Builders of radio transmitters, induction heaters and plasma generators need a fixed vacuum capacitor for their tank and matching circuits. It carries heavy radio-frequency current at high voltage, in a space where an air or mica capacitor would be too large or too hot. It works in a dry, interlocked cabinet in still air at −20 to 60 °C, with no water or fan, and is live at both ends.

A unit that has lost its vacuum is scrapped. The user must then be able to fit a new one with hand tools and keep the old mounts.

It is a middle-priced professional part: cost matters, but less than holding the rating. Volume is 1,000 a year. The maker is a small electron-tube firm with machining, sheet metal, metal forming, glass and ceramic work, furnaces, pumping benches and plating. It buys castings, forgings, mouldings, stampings and standard hardware.

| Item | Target or limit |
|---|---|
| Capacitance | 1000 pF ±5 % |
| Voltage between ends | 12 kV peak working, 20 kV peak test |
| Current | 100 A RMS at 2 MHz, continuous |
| End temperature at that current, air at 25 °C | at most 70 °C |
| Surface path between live ends | at least 120 mm |
| Size with mounts | at most 275 mm long, 135 mm wide and high |
| Mass with mounts | at most 2.5 kg |
| Contact ferrule at each end | 50.8 mm diameter |
| Mounting face at each end | six holes for 1/4 inch bolts on a 70.1 mm circle |
| Cabinet stand-offs | 60 mm high; No. 10 screws 65 mm apart across, in two rows 227 mm apart |
| Strap connection | 1/4-20 thread, 55 mm above the stand-offs; foil strap 0.4 × 50 mm |

# The design

## What the ratings mean inside

At 2 MHz, 100 A through 1000 pF needs 100 / (2π × 2 MHz × 1 nF) = 8.0 kV RMS, or 11.3 kV peak. Current and working voltage therefore agree. The 20 kV test sizes the gaps. At that voltage the unit stores ½ × 1 nF × (20 kV)² = 0.2 J.

Current runs in a skin about 0.05 mm deep in copper, so wall thickness follows from making and stiffness, not from conduction.

## Finding 1000 pF within 275 mm

I use thin concentric cylinders in two interleaved packs. One gap gives 0.0556 pF × overlap in mm / ln(outer radius / inner radius).

| Choice | Option | At the brief's limits | Result |
|---|---|---|---|
| Electrodes | one pair, 84 mm across | 2.4 pF/mm, so over 400 mm of overlap | too long |
| | stacked flat discs | compact, but the two sets cannot slide together once built | no trimming at closing |
| | nine cylinders, eight gaps | 53 to 62 mm of overlap | chosen |
| Gap | 0.5 mm | 40 kV/mm before any error | no margin |
| | 2 mm, also nine cylinders, same outer size | about 129 mm of overlap; unit near 320 mm | too long |
| | 1 mm | 20 kV/mm | chosen |
| Envelope | ceramic | overlap fixed by ground lengths | no trimming |
| | glass tube between copper discs | 100 mm seals, each carrying 790 N of air load | seal too large |
| | glass necked down at both ends | seals near 59 mm, 270 N | chosen |

The cylinders run from 87 mm down to 64.6 mm in outside diameter, with 0.4 mm walls. The gaps sum to 967 pF, and I allow 30 pF for the tips: 997 pF. Moving the halves 1 mm changes this by about 17 pF, which gives a way to trim while the glass is being closed. Each tip stops 2.2 mm or more from the base facing it.

## Keeping thin walls 1 mm apart

At 20 kV the field pulls on the walls with ½ε₀E² = 1.8 kPa and tries to make them oval. Every root needs a stiff, round seat.

Grooves in a plate would hold them but could trap rinse water and gas behind the braze. I use a turned ring with one outside step per cylinder. Each step centres a root, and the face below it squares the root. All the steps are cut in one pass. I estimate pull-in at about 50 kV, still to be tested.

The braze clearance is 0.025 mm on the radius. There are three fits on each side: cylinder to base, base to shell, shell to cap. Together the six can shift a gap by 0.15 mm, which leaves 0.85 mm and 24 kV/mm. Turning errors could bring the shift to about 0.25 mm, or 27 kV/mm.

A conical shell carries each base from the end cap. Left solid, its sleeve alone would weigh π × 23.9² × 47.8 mm³ of copper, or 0.77 kg. Two of those would break the mass limit, so the shells are hollow, spun with a 1.5 mm wall. Two holes in each shell's end vent the room under the cap's dome, and two in the cone drain rinse water.

## Copper through glass

Copper shrinks more than borosilicate glass: about 13.7 × 10⁻⁶ × 500 K × 29 mm = 0.2 mm on the seal's radius. An iron-nickel-cobalt alloy would match better, but it is a poor conductor and magnetic, so it would heat at 2 MHz. I keep copper and make it thin enough to yield. The cap flares at 17° and tapers to 0.05 mm at its edge. It is 0.2 mm thick where it enters the glass, which wets 3 mm of both faces.

Air pressure gives a hoop stress there of 0.1 × 28.4 / 0.19 = 15 MPa, before bending. In the glass it is 0.1 × 61 / 2.8 = 2.2 MPa at the widest place. With bending I estimate 4.4 MPa, to be tested.

The two glass bells meet at a bulge 122 mm across. Its inside is 14.7 mm from the outer cylinder, against 3.8 mm between the wider base and the body, so the closing flame stays away from the copper.

## The neck sets the order of brazing

The packs are 85 and 88 mm across and the bell's neck is 54 mm. The bell must therefore be sealed to the cap first, and the pack brazed into the cap afterwards.

- The pack is brazed at 780 °C with silver-copper.
- The cap joint uses a filler that melts at 625 to 705 °C, heated to 730 °C by induction, so the pack's joints stay solid.
- An M3 screw through the dome draws the shell onto a ledge in the cap. Its head is brazed over in the same heat.
- The ledge is 36.5 mm from the glass. A water-cooled collet on the ferrule protects the seal.

## Mounts that outlive the unit

A soldered flange would be lost with the unit. A slit collar grips the ferrule with one screw. Its bore is 0.2 mm larger than the ferrule, so the 2.5 mm slit closes 0.63 mm to grip. A cross cut frees the upper half of the collar from its flange. The shell's sleeve backs the soft cap under the grip.

Each flange bolts to an L-bracket. With the axis at 55 mm, the bulge hangs 6 mm below the feet and 54 mm above the cabinet floor. I set 50 mm as the least stand-off height.

One flange bolt per end points outward as the strap terminal. It stands 7.1 mm proud; strap, washer and nut take 6.4 mm.

## Pieces at 1,000 a year

| Piece | Material | Process | What it asks of the shape |
|---|---|---|---|
| 9 cylinders | OFHC copper | spun, root bored | even wall, 0.3 mm left at the root |
| 2 bases | OFHC copper | turned from tube | steps opening one way |
| 2 shells, 2 caps | OFHC copper | spun, fits turned | generous radii, at least 0.2 mm of stock on fitted faces |
| 2 bells, 4 beads | borosilicate 3.3 | glass lathe, annealed | even walls, plain conical seats |
| 2 clamps | brass CC754S | investment cast, machined | fillets, stock on bore and flange |
| 2 brackets | aluminium 5052-H32 | laser cut, bent, feet drilled | holes clear of the bend |

None of this needs press tools. Caps and clamps are silvered for contact. Bought parts are the brazing rings, dome screws, shrink sleeves for the thin flares, pinch screws, and 12 brass bolts with nuts and lock washers.

## Order of assembly

1. Braze each base and its cylinders to the shell.
2. Melt a glass bead onto each face of the cap's edge; fuse on the bell and anneal.
3. Lay the brazing ring on the shell, draw the shell into the cap and braze.
4. Slide the halves together on a glass lathe, set the capacitance, fuse the bells and anneal.
5. Pump, bake at 400 °C, condition with high voltage and melt off the exhaust tube.
6. Silver the caps and shrink on the sleeves.
7. Bolt clamps to brackets, slide them on, level the feet, then tighten.

## Check against the brief

| Target | Result | Verdict |
|---|---|---|
| 1000 pF ±5 % | 997 pF calculated, trimmed at closing | met |
| 12 kV working, 20 kV test | 20 kV/mm nominal, about 27 with fit and turning errors | to be tested |
| 100 A, ends at most 70 °C | loss estimated at 20 W; end temperature not worked out | not shown: needs a heat balance of the ends, then a test |
| Still air at −20 to 60 °C | a 45 K rise would put the ends at 60 + 45 = 105 °C | not shown: check the PVC sleeves and their adhesive at that heat, and test the unit at both extremes |
| Surface path 120 mm | about 150 mm over the glass | met |
| 275 × 135 × 135 mm | 246 × 122 × 122 mm | met |
| 2.5 kg | about 2.0 kg: cylinders and bases 0.65, shells and caps 0.60, glass 0.28, mounts and hardware 0.50 | met |
| Ferrule, bolt circle, stand-offs, strap | 50.8 mm; 70.1 mm; 65 × 227 mm; 55 mm high | met |
| New unit on the old mounts, with hand tools | slacken both pinch screws, take the strap off one mount, unscrew its foot and draw it off | exchange possible; reuse of the collars open, see below |
| Middle price | – | not costed; pieces and hand work must be priced before release |

Two open points, then the trade-offs I accept:

- The pinch screw is limited to 0.5 N·m. Twice that would mark the soft cap, and even at 0.5 N·m the brass may set slightly at the ends of the cross cut. The collar must grip later units too, so the stress there has to be worked out, and the bore's clearance reduced or the cut reshaped if the brass yields.
- The seal's temperature in the last braze depends on how well the collet touches. It must be measured in trial brazes, and the collet's fit and grip set from that before production.
- The unit can never be bolted to a flat plate, because the bulge hangs below its feet.
- A thick cable lug needs a longer terminal bolt.
- Melting off the exhaust tube is hand work.

design.py (build123d, millimetres) builds the pieces and their assembly, and ends with product, the parts list, where each made piece names the folder of its shop programs. Its other words: joins: how the copies of a body hold; order: each copy with the way it comes from, and how far; stands: false if it is held, hung or bolted down; mounted: what a wall, door or bench holds; yearly: how many are made in a year; spec: the ratings, loads, sizes and flows of such a product; fills: oil, gas, sand, potting or vacuum in a vessel, not drawn.

FILE: design.py
from math import cos, log, radians, sin, tan

from build123d import *


# Sizes that end in _X are measured from the middle of the capacitor toward either end.
# Profiles are corners (r, z, rounding); z points toward the middle, on the clamp outward, on a cylinder from tip to root.
BRAZE_GAP = 0.025
SKIM = 0.2  # turned off the spun faces that fit

# Cylinders: the odd ones form the left pack, the even ones the right pack; each root is bored to fit its step of the base
CYLINDERS = 9
GAP, TIP_GAP = 1, 2.2  # 20 kV/mm at the 20 kV test
CYL_T, ROOT_T = 0.4, 0.3
CYL_R = [43.5 - i * (GAP + CYL_T) for i in range(CYLINDERS)]
ROOT_X, TIP_X = 34.5, 29
CUFF_L, CUFF_RISE, CUFF_RUN, CUFF_BLEND = 6, 0.5, 0.6, 2 * CYL_T  # the outer cylinder steps out at its root
ROOT_R = [CYL_R[0] + CUFF_RISE, *CYL_R[1:]]
STEP_H, STEP_CHAMFER = 1.5, 0.2
ROOT_L = STEP_H + STEP_CHAMFER
ROOTS_X = [ROOT_X - i // 2 * STEP_H for i in range(CYLINDERS + 1)]
TIPS_X = [TIP_X, *[root - TIP_GAP for root in ROOTS_X[2:]]]
CYL_L = [root + tip for root, tip in zip(ROOTS_X, TIPS_X)]
TIP_PF = 30  # stray capacitance of the tips
PICOFARADS = TIP_PF + sum(0.0556 * (a + b) / log(1 + GAP / r) for a, b, r in zip(TIPS_X, TIPS_X[1:], CYL_R[1:]))  # about 1000

# End cap: a 2 inch ferrule that flares to a feather edge, turned inside and out from a spun cup
# The flare runs straight into the glass, so the thrust of the air doesn't bend it there
CAP_R, CAP_X = 25.4, 111
CAP_T, DOME_T, CAP_BORE_Z = 1.5, 2.5, 16  # the bore ends in a ledge that squares the shell
CAP_BORE_R = CAP_R - CAP_T
CROWN, KNUCKLE = (12.5, 0, 24), (CAP_R + SKIM, 7.5, 12)
FLARE_X, EDGE_X, FLARE_ANGLE, FLARE_BLEND = 68.5, 55.5, 17, 14
EDGE_T, EDGE_ANGLE, EDGE_L = 0.05, 2.5, 6  # the thin edge yields to the glass as it cools
FLARE_Z, CAP_L = CAP_X - FLARE_X, CAP_X - EDGE_X
FLARE_SLOPE, EDGE_SLOPE = tan(radians(FLARE_ANGLE)), tan(radians(FLARE_ANGLE + EDGE_ANGLE))
RIM_R = CAP_R + (FLARE_X - EDGE_X) * FLARE_SLOPE
FLARE = [(CAP_R, FLARE_Z, FLARE_BLEND), (RIM_R, CAP_L)]
FERRULE = [(CAP_R, 0), *FLARE]
FEATHER = [(CAP_BORE_R, CAP_BORE_Z), (CAP_BORE_R, FLARE_Z, FLARE_BLEND),
           (RIM_R - EDGE_T - EDGE_L * EDGE_SLOPE, CAP_L - EDGE_L, FLARE_BLEND), (RIM_R - EDGE_T, CAP_L)]

# Dome screw, ISO 2009 M3: it draws the shell onto the ledge, and its head is brazed over
DRAW_D, DRAW_PITCH, DRAW_L, DRAW_HOLE = 3, 0.5, 16, 3.2
DRAW_HEAD_D, DRAW_RIM_H, DRAW_SLOT = 5.5, 0.4, 0.8
CUP = [(DRAW_HOLE / 2, 0), CROWN, KNUCKLE, *[(r + SKIM, *rest) for r, *rest in FLARE]]

# Base: a stiff ring with a step for each cylinder, which holds the roots round, square and concentric
BASE_X, BASE_LEDGE, BASE_ROUND = 37, 0.2, 2
SOCKET_R, SOCKET_H, SOCKET_FLOOR, BASE_LAND = 39.5, 2.5, 4, 2.5

# Mounting shell: sleeve, cone and a spigot for the base; the profile is its outside as spun
SHELL_T, NOSE_R, NOSE_L = 1.5, 22.9, 2.8  # the shoulder behind the nose sits on the cap's ledge
SHELL_X, SHELL_BLEND = CAP_X - CAP_BORE_Z + NOSE_L, 3 * SHELL_T
FIT_R, FIT_L = CAP_BORE_R - BRAZE_GAP, 31  # turned to fit the cap
SLEEVE_R, SPIGOT_R, SHELL_L = FIT_R + SKIM, SOCKET_R - BRAZE_GAP, SHELL_X - BASE_X + SOCKET_H
SLEEVE_X, CONE_X, CONE_R, CONE_BLEND = 50, 47, 32, 7
SHELL_CONE = [(CONE_R, SHELL_X - CONE_X, CONE_BLEND), (SPIGOT_R + SKIM, SHELL_X - BASE_X, SHELL_BLEND)]
SHELL = [(DRAW_D / 2, 0), (SLEEVE_R, 0, SHELL_BLEND), (SLEEVE_R, SHELL_X - SLEEVE_X, SHELL_BLEND - SHELL_T),
         *SHELL_CONE, (SPIGOT_R + SKIM, SHELL_L)]
VENTS, VENT_D, VENT_X, VENT_ANGLE = 2, 5, 43.5, (114, 45)
END_VENT_R = 12  # these vent the dome

# Braze ring: it lies in the open corner between the shell's end and the dome, so it shuts no gas in
WIRE_D, RING_ARC, RING_ANGLE = 1.2, 355, 56
RING_R = SLEEVE_R - SHELL_BLEND + (SHELL_BLEND + WIRE_D / 2) * cos(radians(RING_ANGLE))
RING_X = SHELL_X - SHELL_BLEND + (SHELL_BLEND + WIRE_D / 2) * sin(radians(RING_ANGLE))

# Glass; the profile is the outside of a bell
GLASS_T = 2.8
BEAD_R, BEAD_X, BEAD_ROUND = 31, 58.5, 1.4
BEAD_BORE_R = 27
NECK_X, BODY_R, BULGE_R = 53.5, 50.8, 61
BULGE_FOOT_X, BULGE_TOP_X = 20, 9
BEAD_L, WETTED_L = BEAD_X - NECK_X, BEAD_X - EDGE_X
OUTER_SEAT = [(RIM_R + (z - WETTED_L) * FLARE_SLOPE, z) for z in (0, BEAD_L)]  # a conical ring seats on each face of the flare
INNER_SEAT = [(RIM_R - EDGE_T - WETTED_L * EDGE_SLOPE, 0), OUTER_SEAT[1]]
SHOULDER = [(BEAD_BORE_R, 0), (36, 0, 20), (BODY_R, 4, 14)]
BELL = [*SHOULDER, (BODY_R, NECK_X - BULGE_FOOT_X, 8), (BULGE_R, NECK_X - BULGE_TOP_X, 20), (BULGE_R, NECK_X)]
PIP = [(6, -2), (1.3, 6.5, 1.5), (0, 6.5)]  # what stays of the exhaust tube when it is melted off the pump
PIP_ROOM = [(4.2, -4), (0.8, 3, 1), (0, 3)]
STEM = [PIP[0], (3, 3.5, 3), (3, 7, 3), (4, 10, 3), (4, 25)]  # the exhaust tube as made: open, with a waist for tipping off
STEM_ROOM = [PIP_ROOM[0], (1.6, 1.4, 3), (1.6, 7, 3), (2.8, 10, 3), (2.8, 26)]
PIP_AT, PIP_LEAN, PIP_ANGLE = (50, 0, 11), 20, 7
PIP_PLANE = Plane(Pos(PIP_AT) * Rot(Y=90 + PIP_LEAN))

BAND_T, BAND_X = 0.3, 72.6

# Clamp: a slit collar on the trade flange, 82.6 across with six holes on 70.1, here for 1/4 inch bolts
BRACKET_X, COLLAR_X = 102, 73
CLAMP_L, CLAMP_BORE, COLLAR_D = BRACKET_X - COLLAR_X, 2 * CAP_R + 0.2, 55
FLANGE_D, FLANGE_T, FLANGE_BLEND, MOUTH_BLEND = 82.6, 1.5, 1.5, 4
BOLT_CIRCLE, BOLTS, BOLT_HOLE = 70.1, 6, 6.8
EAR_L, EAR_TOP, EAR_T, EAR_CHAMFER, EAR_BLEND = 19, 40, 5, 9, 1
SLIT_W = 2.5
LUG_W = SLIT_W + 2 * EAR_T
RELIEF_W, RELIEF_Z = 0.8, 25.5  # cross cut in the flange's corner that frees the upper half of the collar
PINCH_R, PINCH_Z, PINCH_HOLE = 34, 12.5, 5.1

# Bracket: its foot stands on insulators, so the bulge may hang lower
BRACKET_W, BRACKET_T, AXIS_H, BRACKET_H, WINDOW_D = 88, 2.5, 55, 97, 55
FOOT_L, FOOT_HOLE, FOOT_HOLE_AT, FOOT_PITCH = 21, 5.2, 11.5, 65
INSULATOR_H = 50  # least height of the stand-offs, for the test voltage and to clear the glass
BEND_R = BRACKET_T  # the tightest bend that 5052 bears

# Fasteners: ASME B1.1 1/4-20 UNC bolts and nuts, No. 10-32 UNF pinch screws
BOLT_D, BOLT_PITCH, BOLT_L, HEX_AF, HEAD_H, NUT_H = 6.35, 1.27, 11.1, 11.1, 4, 4.8
DIMPLE_D, DIMPLE_H, HEX_CHAMFER = 7.5, 0.3, 1
WASHER_D, WASHER_BORE, WASHER_T, WASHER_SPLIT = 12.4, 6.6, 1.2, 0.6
SCREW_D, SCREW_PITCH, SCREW_L, SCREW_HEAD_D, SCREW_HEAD_H = 4.83, 0.794, 12.7, 9, 3.2
SCREW_SLOT_W, SCREW_SLOT_H, SCREW_ROUND = 1.3, 1.7, 2.5

UP = (Align.CENTER, Align.CENTER, Align.MIN)
DOWN = (Align.CENTER, Align.CENTER, Align.MAX)


def contour(corners):
    with BuildLine() as line:
        if radii := [c[2] for c in corners if c[2:]]:
            FilletPolyline([c[:2] for c in corners], radius=radii)
        else:
            Polyline(corners)
    return line.wire()


def wall(corners, thickness, side):
    """Section of an even wall: outside its profile (RIGHT) or inside it (LEFT)."""
    with BuildSketch(Plane.XZ) as section:
        make_face(contour(corners).offset_2d(thickness, side=side).edges())
    return section.sketch


def core(corners):
    """Section of all that lies between a profile and the axis."""
    first, last = corners[0], corners[-1]
    with BuildSketch(Plane.XZ) as section:
        with BuildLine():
            add(contour(corners))
            Polyline(*dict.fromkeys([last, (0, last[1]), (0, first[1]), first]))
        make_face()
    return section.sketch


def cylinder_profile(i):
    """The inside as spun."""
    bore, root, cuff = CYL_R[i] - CYL_T, ROOT_R[i] - CYL_T, CYL_L[i] - CUFF_L
    step = [(bore, cuff - CUFF_RUN, CUFF_BLEND + CYL_T), (root, cuff, CUFF_BLEND)] if root > bore else []
    return [(bore, 0), *step, (root, CYL_L[i])]


def base_steps(side):
    """Radius and foot of each step, from the outermost in."""
    return [(ROOT_R[i] - ROOT_T - BRAZE_GAP, BASE_X - ROOTS_X[i]) for i in range(side, CYLINDERS, 2)]


def base_bore(side):
    r, foot = base_steps(side)[-1]
    bore, floor = r - BASE_LAND, SOCKET_R - SOCKET_FLOOR
    return [(SOCKET_R, 0), (SOCKET_R, SOCKET_H), (floor, SOCKET_H), (bore, foot), (bore, foot + STEP_H)]


def vent_planes():
    """Square to the shell's cone and end, on their outside, facing outward."""
    small, large = (Vector(r, 0, z) for r, z, _ in SHELL_CONE)
    cone = Plane(small + (large - small) * (CONE_X - VENT_X) / (CONE_X - BASE_X), z_dir=Vector(0, 1, 0).cross(large - small))
    end = Plane((END_VENT_R, 0, 0), z_dir=(0, 0, -1))
    return [Plane(Rot(Z=k * 360 / VENTS) * vent.location) for vent in (cone, end) for k in range(VENTS)]


def make_cylinder(i):
    with BuildPart() as cylinder:
        revolve(wall(cylinder_profile(i), CYL_T, Side.RIGHT), Axis.Z)
        with Locations((0, 0, CYL_L[i])):
            Hole(ROOT_R[i] - ROOT_T, ROOT_L)
    return cylinder.part


def make_base(side):
    with BuildPart() as base:
        Cylinder(ROOT_R[side] + BASE_LEDGE, BASE_X - ROOT_X, align=UP)
        fillet(base.edges().sort_by(Axis.Z)[0], BASE_ROUND)
        for r, foot in base_steps(side):
            with Locations((0, 0, foot)):
                Cylinder(r, STEP_H, align=UP)
            chamfer(base.edges().sort_by(Axis.Z)[-1], STEP_CHAMFER)
        revolve(core(base_bore(side)), Axis.Z, mode=Mode.SUBTRACT)
    return base.part


def make_shell():
    with BuildPart() as shell:
        revolve(wall(SHELL, SHELL_T, Side.LEFT), Axis.Z)
        with BuildSketch(Plane.XZ):
            for r, length in ((NOSE_R, NOSE_L), (FIT_R, FIT_L), (SPIGOT_R, SHELL_L)):
                with Locations((r, 0)):
                    Rectangle(SHELL_T, length, align=Align.MIN)
        revolve(axis=Axis.Z, mode=Mode.SUBTRACT)
        with Locations(*vent_planes()):
            Cylinder(VENT_D / 2, VENT_D, mode=Mode.SUBTRACT)
    return shell.part


def make_braze_ring():
    with BuildPart() as ring:
        with BuildSketch(Plane.XZ), Locations((RING_R, 0)):
            Circle(WIRE_D / 2)
        revolve(axis=Axis.Z, revolution_arc=RING_ARC)
    return ring.part


def make_end_cap():
    with BuildPart() as cap:
        revolve(wall(CUP, DOME_T, Side.LEFT), Axis.Z)
        revolve(core(FERRULE), Axis.Z, mode=Mode.INTERSECT)
        revolve(core(FEATHER), Axis.Z, mode=Mode.SUBTRACT)
        with Locations(Rot(X=180)):
            CounterSinkHole(DRAW_HOLE / 2, DRAW_HEAD_D / 2, DOME_T, 90)
    return cap.part


def make_dome_screw():
    with BuildPart() as screw:
        Cylinder(DRAW_HEAD_D / 2, DRAW_RIM_H, align=UP)
        Cone(DRAW_D / 2, DRAW_HEAD_D / 2, (DRAW_HEAD_D - DRAW_D) / 2, align=DOWN)
        Cylinder(DRAW_D / 2, DRAW_L - DRAW_RIM_H, align=DOWN)
        with Locations((0, 0, DRAW_RIM_H)):
            Box(DRAW_HEAD_D, DRAW_SLOT, DRAW_SLOT, align=DOWN, mode=Mode.SUBTRACT)
    return screw.part


def make_seal_bead():
    with BuildPart() as bead:
        Cylinder(BEAD_R, BEAD_L, align=UP)
        fillet(bead.edges().sort_by(Axis.Z)[0], BEAD_ROUND)
        revolve(core(OUTER_SEAT), Axis.Z, mode=Mode.SUBTRACT)
    return bead.part


def make_inner_bead():
    with BuildPart() as bead:
        revolve(core(INNER_SEAT), Axis.Z)
        Hole(BEAD_BORE_R)
    return bead.part


def make_plain_bell():
    with BuildPart() as bell:
        revolve(wall(BELL, GLASS_T, Side.LEFT), Axis.Z)
    return bell.part


def make_exhaust_bell():
    pip, room = (revolve(core(profile), Axis.Z) for profile in (PIP, PIP_ROOM))
    with BuildPart() as bell:
        add(make_plain_bell())
        with Locations(PIP_PLANE):
            add(pip)
            add(room, mode=Mode.SUBTRACT)
    return bell.part


def make_neck_band():
    with BuildPart() as band:
        revolve(wall(FERRULE, BAND_T, Side.RIGHT), Axis.Z)
        split(bisect_by=Plane.XY.offset(CAP_X - BAND_X), keep=Keep.TOP)
        split(bisect_by=Plane.XY.offset(CAP_X - BEAD_X), keep=Keep.BOTTOM)
    return band.part


def clamp_casting(stock=0):
    with BuildPart() as casting:
        Cylinder(COLLAR_D / 2, CLAMP_L, align=UP)
        with Locations((0, 0, CLAMP_L - FLANGE_T)):
            Cylinder(FLANGE_D / 2, FLANGE_T + stock, align=UP)
        fillet(casting.edges().filter_by(GeomType.CIRCLE).group_by(Axis.Z)[1].sort_by(SortBy.RADIUS)[0], FLANGE_BLEND)
        with BuildSketch() as lug:
            Circle(COLLAR_D / 2)
            Rectangle(EAR_TOP, LUG_W, align=(Align.MIN, Align.CENTER))
            fillet(lug.vertices().group_by(Axis.X)[-2], EAR_BLEND)
        extrude(amount=EAR_L)
        chamfer(casting.edges().filter_by(Axis.Y).sort_by(Axis.Z)[0], EAR_CHAMFER)
        Hole(CLAMP_BORE / 2 - stock)
    return casting.part


def make_clamp():
    with BuildPart() as clamp:
        add(clamp_casting())
        fillet(clamp.faces().sort_by(Axis.Z)[-1].inner_wires()[0].edges(), MOUTH_BLEND)
        with BuildSketch(Plane.XY.offset(CLAMP_L)), PolarLocations(BOLT_CIRCLE / 2, BOLTS, 90):
            Circle(BOLT_HOLE / 2)
        extrude(amount=-FLANGE_T, mode=Mode.SUBTRACT)
        with Locations((0, 0, RELIEF_Z)):
            Box(EAR_TOP, FLANGE_D, RELIEF_W, align=(Align.MIN, Align.CENTER, Align.MIN), mode=Mode.SUBTRACT)
            Box(EAR_TOP, SLIT_W, RELIEF_Z, align=(Align.MIN, Align.CENTER, Align.MAX), mode=Mode.SUBTRACT)
        for hole, way in ((SCREW_D, 1), (PINCH_HOLE, -1)):  # one ear is tapped, the other clears the screw
            with BuildSketch(Plane.XZ), Locations((PINCH_R, PINCH_Z)):
                Circle(hole / 2)
            extrude(amount=way * LUG_W, mode=Mode.SUBTRACT)
    return clamp.part


def make_bracket():
    with BuildPart() as bracket:
        extrude(wall([(0, BRACKET_H), (0, 0, BEND_R + BRACKET_T), (FOOT_L, 0)], BRACKET_T, Side.LEFT), BRACKET_W / 2, both=True)
        with BuildSketch(Plane.YZ):
            SlotOverall(2 * BRACKET_H, BRACKET_W, rotation=90)
            with Locations((0, AXIS_H)):
                Circle(WINDOW_D / 2, mode=Mode.SUBTRACT)
                with PolarLocations(BOLT_CIRCLE / 2, BOLTS):
                    Circle(BOLT_HOLE / 2, mode=Mode.SUBTRACT)
        extrude(amount=FOOT_L, mode=Mode.INTERSECT)
        with Locations((FOOT_HOLE_AT, 0)), GridLocations(0, FOOT_PITCH, 1, 2):
            Hole(FOOT_HOLE / 2)
    return bracket.part


def hexagon(height):
    with BuildPart() as blank:
        Cylinder(HEX_AF / 2 + 0.9 * HEX_CHAMFER, height, align=UP)
        chamfer(blank.edges().filter_by(GeomType.CIRCLE), HEX_CHAMFER)
        with BuildSketch():
            RegularPolygon(HEX_AF / 2, 6, major_radius=False)
        extrude(amount=height, mode=Mode.INTERSECT)
    return blank.part


def make_bolt():
    with BuildPart() as bolt:
        add(hexagon(HEAD_H))
        Cylinder(BOLT_D / 2, BOLT_L, align=DOWN)
        chamfer(bolt.edges().sort_by(Axis.Z)[0], BOLT_PITCH / 2)
        with Locations((0, 0, HEAD_H)):
            Hole(DIMPLE_D / 2, DIMPLE_H)
    return bolt.part


def make_nut():
    with BuildPart() as nut:
        add(hexagon(NUT_H))
        Hole(BOLT_D / 2)
    return nut.part


def make_lock_washer():
    with BuildPart() as washer:
        with BuildSketch():
            Circle(WASHER_D / 2)
            Circle(WASHER_BORE / 2, mode=Mode.SUBTRACT)
            Rectangle(WASHER_D, WASHER_SPLIT, align=(Align.MIN, Align.CENTER), mode=Mode.SUBTRACT)
        extrude(amount=WASHER_T)
    return washer.part


def make_pinch_screw():
    with BuildPart() as screw:
        Cylinder(SCREW_HEAD_D / 2, SCREW_HEAD_H, align=UP)
        fillet(screw.edges().sort_by(Axis.Z)[-1], SCREW_ROUND)
        Cylinder(SCREW_D / 2, SCREW_L, align=DOWN)
        chamfer(screw.edges().sort_by(Axis.Z)[0], SCREW_PITCH / 2)
        with Locations((0, 0, SCREW_HEAD_H)):
            Box(SCREW_HEAD_D, SCREW_SLOT_W, SCREW_SLOT_H, align=DOWN, mode=Mode.SUBTRACT)
    return screw.part


LEFT, RIGHT = SIDES = (0, 1)


def at(side, x):
    """On the axis, x from the middle: z toward the middle, x upward."""
    return Pos(Z=BULGE_R) * Rot(Z=180 * side) * Plane((-x, 0, 0), (0, 0, 1), (1, 0, 0)).location


def bolt_places(side):
    """Under each head. The first, at the front, points outward and takes an RF strap of copper foil, 0.4 x 50."""
    ring = PolarLocations(BOLT_CIRCLE / 2, BOLTS, 90 + 180 * side, rotate=False).locations
    return [at(side, BRACKET_X - FLANGE_T) * ring[0], *[at(side, BRACKET_X + BRACKET_T) * p * Rot(X=180) for p in ring[1:]]]


if __name__ == "__main__":
    cap, shell, band, ring = make_end_cap(), make_shell(), make_neck_band(), make_braze_ring()
    bead, inner_bead, clamp, bracket = make_seal_bead(), make_inner_bead(), make_clamp(), make_bracket()
    bolt, nut, washer, screw, dome_screw = make_bolt(), make_nut(), make_lock_washer(), make_pinch_screw(), make_dome_screw()
    collars = [at(s, COLLAR_X) * Rot(X=180) for s in SIDES]
    heads = bolt_places(LEFT) + bolt_places(RIGHT)
    seats = [p * Pos(Z=-BRACKET_T - FLANGE_T) * Rot(X=180) for p in heads]
    assembly = Compound(children=[
        at(LEFT, NECK_X) * Rot(Z=PIP_ANGLE) * make_exhaust_bell(),  # Exhaust bell-1
        at(RIGHT, NECK_X) * make_plain_bell(),  # Plain bell-1
        *[at(s, BEAD_X) * bead for s in SIDES],  # Seal bead
        *[at(s, BEAD_X) * inner_bead for s in SIDES],  # Inner bead
        *[at(s, CAP_X) * cap for s in SIDES],  # End cap
        *[at(s, CAP_X) * Rot(180, 0, -20) * dome_screw for s in SIDES],  # Dome screw
        *[at(s, CAP_X) * band for s in SIDES],  # Neck band
        *[at(s, SHELL_X) * Rot(Z=VENT_ANGLE[s]) * shell for s in SIDES],  # Shell
        *[at(s, RING_X) * ring for s in SIDES],  # Braze ring
        at(LEFT, BASE_X) * make_base(LEFT),  # Left base-1
        at(RIGHT, BASE_X) * make_base(RIGHT),  # Right base-1
        at(RIGHT, TIPS_X[0]) * make_cylinder(0),  # Cylinder 1-1
        at(LEFT, TIPS_X[1]) * make_cylinder(1),  # Cylinder 2-1
        at(RIGHT, TIPS_X[2]) * make_cylinder(2),  # Cylinder 3-1
        at(LEFT, TIPS_X[3]) * make_cylinder(3),  # Cylinder 4-1
        at(RIGHT, TIPS_X[4]) * make_cylinder(4),  # Cylinder 5-1
        at(LEFT, TIPS_X[5]) * make_cylinder(5),  # Cylinder 6-1
        at(RIGHT, TIPS_X[6]) * make_cylinder(6),  # Cylinder 7-1
        at(LEFT, TIPS_X[7]) * make_cylinder(7),  # Cylinder 8-1
        at(RIGHT, TIPS_X[8]) * make_cylinder(8),  # Cylinder 9-1
        *[p * clamp for p in collars],  # Clamp
        *[p * Pos(PINCH_R, LUG_W / 2, PINCH_Z) * Rot(-90, 0, 55) * screw for p in collars],  # Pinch screw
        *[Rot(Z=180 - 180 * s) * Pos(BRACKET_X, 0, BULGE_R - AXIS_H) * bracket for s in SIDES],  # Bracket
        *[p * bolt for p in heads],  # Bolt
        *[p * washer for p in seats],  # Lock washer
        *[p * Pos(Z=WASHER_T) * nut for p in seats],  # Nut
    ])

COPPER, GLASS, SILVERED = "copper OFHC", "borosilicate glass 3.3", "#a08c74 tarnished silver"
OUT = ([-1, 0, 0], [1, 0, 0])
BASES, BELLS = ("Left base-1", "Right base-1"), ("Exhaust bell-1", "Plain bell-1")
BEADS = ("Seal bead", "Inner bead")
PACKS = [[f"Cylinder {i + 1}-1" for i in range(side, CYLINDERS, 2)] for side in SIDES]


def thread(male, d, pitch, start, end):
    return {"male": male, "d": d, "pitch": pitch, "from": start, "to": end}


def joins(side):
    n = side + 1
    return [*[[BASES[side], copy, "braze"] for copy in (f"Shell-{n}", *PACKS[side])],  # AgCu28 powder, 780 C, undrawn
            # The next three are hard-soldered in one heat under forming gas: dome up, an induction coil round the ledge, 730 C in 7 s.
            # A water-cooled collet on the ferrule, next to the flare, keeps the glass seal at about 200 C.
            [f"Shell-{n}", f"End cap-{n}", "solder"],
            [f"Braze ring-{n}", f"Shell-{n}", "solder"],  # the filler, drawn unmelted
            [f"Dome screw-{n}", f"End cap-{n}", "solder"],  # powder of the ring's alloy, undrawn
            # Both beads are melted onto the flame-oxidised edge and into each other; the bell is fused on, and the whole annealed.
            # On the copper this weld is a glass-to-metal seal, bonded by the oxide
            *[[f"{bead}-{n}", copy, "weld"] for bead in BEADS for copy in (f"End cap-{n}", BELLS[side])],
            [f"Seal bead-{n}", f"Inner bead-{n}", "weld"],
            [f"Neck band-{n}", f"End cap-{n}", "glue"],
            [f"Clamp-{n}", f"End cap-{n}", "clamp"]]


def put(copies, way, travel):
    return {"put": copies, "from": way, "travel": travel}


def half(side):
    n, out, middle = side + 1, OUT[side], OUT[1 - side]
    return [{"group": f"pack {n}", "steps": [
                {"put": [f"Shell-{n}"]}, *[put([copy], middle, 80) for copy in (BASES[side], *reversed(PACKS[side]))]]},
            {"group": f"cap {n}", "steps": [
                {"put": [f"End cap-{n}"]}, put([f"Seal bead-{n}"], out, 70), put([f"Inner bead-{n}"], middle, 20),
                put([BELLS[side]], middle, 20)]},
            {"group": f"half {n}", "steps": [
                {"put": [f"@pack {n}"]}, put([f"Braze ring-{n}"], out, 20), put([f"@cap {n}"], out, 110),
                put([f"Dome screw-{n}"], out, 20)]}]


def mount(side):
    n, out, middle, first = side + 1, OUT[side], OUT[1 - side], side * BOLTS + 1
    inner = range(first + 1, first + BOLTS)
    terminal = [put([f"Lock washer-{first}"], out, 20), put([f"Nut-{first}"], out, 20)]
    return {"group": f"mount {n}", "steps": [
        {"put": [f"Bracket-{n}"]}, put([f"Clamp-{n}"], middle, 20), put([f"Bolt-{first}"], middle, 40),
        put([f"Bolt-{k}" for k in inner], out, 30),
        put([f"Lock washer-{k}" for k in inner], middle, 40), put([f"Nut-{k}" for k in inner], middle, 40), *terminal]}


product = {
    "name": "Fixed glass vacuum capacitor, 1000 pF, 20 kV",
    "yearly": 1000,
    "pieces": {
        "Exhaust bell": {"folder": "exhaust_bell", "material": GLASS, "finish": "clear"},
        "Plain bell": {"folder": "plain_bell", "material": GLASS, "finish": "clear"},
        "Seal bead": {"folder": "seal_bead", "material": GLASS, "finish": "#cf6a1e"},  # the oxide of the seal colours the glass
        "Inner bead": {"folder": "inner_bead", "material": GLASS, "finish": "#cf6a1e"},
        "End cap": {"folder": "end_cap", "material": COPPER, "finish": SILVERED, "inside": "copper"},
        "Shell": {"folder": "shell", "material": COPPER, "finish": "copper",
                  "threads": [thread(False, DRAW_D, DRAW_PITCH, [0, 0, 0], [0, 0, SHELL_T])]},
        "Left base": {"folder": "left_base", "material": COPPER, "finish": "copper"},
        "Right base": {"folder": "right_base", "material": COPPER, "finish": "copper"},
        **{f"Cylinder {i + 1}": {"folder": f"cylinder_{i + 1}", "material": COPPER, "finish": "copper"} for i in range(CYLINDERS)},
        "Clamp": {"folder": "clamp", "material": "brass CC754S", "finish": SILVERED,
                  "threads": [thread(False, SCREW_D, SCREW_PITCH, [PINCH_R, -SLIT_W / 2, PINCH_Z], [PINCH_R, -LUG_W / 2, PINCH_Z])]},
        "Bracket": {"folder": "bracket", "material": "aluminium 5052-H32", "finish": "aluminium"},
        "Braze ring": {"bought": "brazing wire ring 1.2 x 46, AWS BVAg-29 (AgCu24In15, 625 to 705 C), vacuum grade", "material": "silver alloy",
                       "finish": "silver", "grams": 1.6},
        "Dome screw": {"bought": "slotted countersunk screw ISO 2009 M3 x 16, oxygen-free copper", "material": COPPER, "finish": SILVERED, "grams": 1,
                       "threads": [thread(True, DRAW_D, DRAW_PITCH, [0, 0, -DOME_T], [0, 0, DRAW_RIM_H - DRAW_L])]},
        "Neck band": {"bought": "adhesive-lined PVC heat-shrink sleeve 64 x 15", "material": "PVC", "finish": "black plastic", "grams": 1},
        "Bolt": {"bought": "indented large hex head machine screw 1/4-20 UNC x 7/16, brass", "material": "brass", "finish": "brass", "grams": 6,
                 "threads": [thread(True, BOLT_D, BOLT_PITCH, [0, 0, 0], [0, 0, -BOLT_L])]},
        "Nut": {"bought": "hex machine screw nut 1/4-20 UNC, brass", "material": "brass", "finish": "brass", "grams": 3,
                "threads": [thread(False, BOLT_D, BOLT_PITCH, [0, 0, 0], [0, 0, NUT_H])]},
        "Lock washer": {"bought": "split lock washer 1/4 light, stainless", "material": "stainless steel 304", "finish": "stainless steel", "grams": 1},
        "Pinch screw": {"bought": "slotted round head screw 10-32 UNF x 1/2, silvered brass", "material": "brass", "finish": SILVERED, "grams": 3,
                        "threads": [thread(True, SCREW_D, SCREW_PITCH, [0, 0, 0], [0, 0, -SCREW_L])]},
    },
    "joins": [*joins(LEFT), *joins(RIGHT), [*BELLS, "weld"]],  # fused on the glass lathe with the capacitance set, then annealed
    "order": [*half(LEFT), *half(RIGHT), mount(LEFT), mount(RIGHT),
              {"put": ["@half 1"]}, put(["@half 2"], OUT[RIGHT], 80),
              *[put([f"Neck band-{s + 1}"], OUT[s], 60) for s in SIDES],
              *[put([f"@mount {s + 1}"], OUT[s], 50) for s in SIDES],  # the nuts are tightened with the feet on two parallels
              *[put([f"Pinch screw-{s + 1}"], [0, 1 - 2 * s, 0], 20) for s in SIDES]],
    "fills": [{"in": "Plain bell-1", "of": "vacuum", "litres": 0.9}],  # pumped, baked and tipped off before the bands go on
    "stands": False,
    "mounted": ["Bracket-1", "Bracket-2"],  # both live: on insulators, inside an interlocked cabinet
    "spec": {"picofarads": round(PICOFARADS, -1), "test_kv": 20, "working_kv": 12, "amps": 100,
             "vacuum": [*BELLS, *[f"{piece}-{s + 1}" for piece in (*BEADS, "End cap", "Dome screw") for s in SIDES]],
             "mbar": 1e-6, "range_c": [-20, 60], "pinch_screw_nm": 0.5, "least_insulator_mm": INSULATOR_H,
             "bake_c": 400,  # once, on the pump, before plating and bands; no rating of the finished unit
             "loads": [{"in": bell, "bar": -1} for bell in BELLS],
             "mates": [["Bracket-1", f"holes {FOOT_PITCH}"], ["Bracket-2", f"holes {FOOT_PITCH}"],
                       ["Clamp-1", f"PCD {BOLT_CIRCLE}"], ["Clamp-2", f"PCD {BOLT_CIRCLE}"],
                       ["Bolt-1", "1/4-20"], [f"Bolt-{BOLTS + 1}", "1/4-20"]]},
}
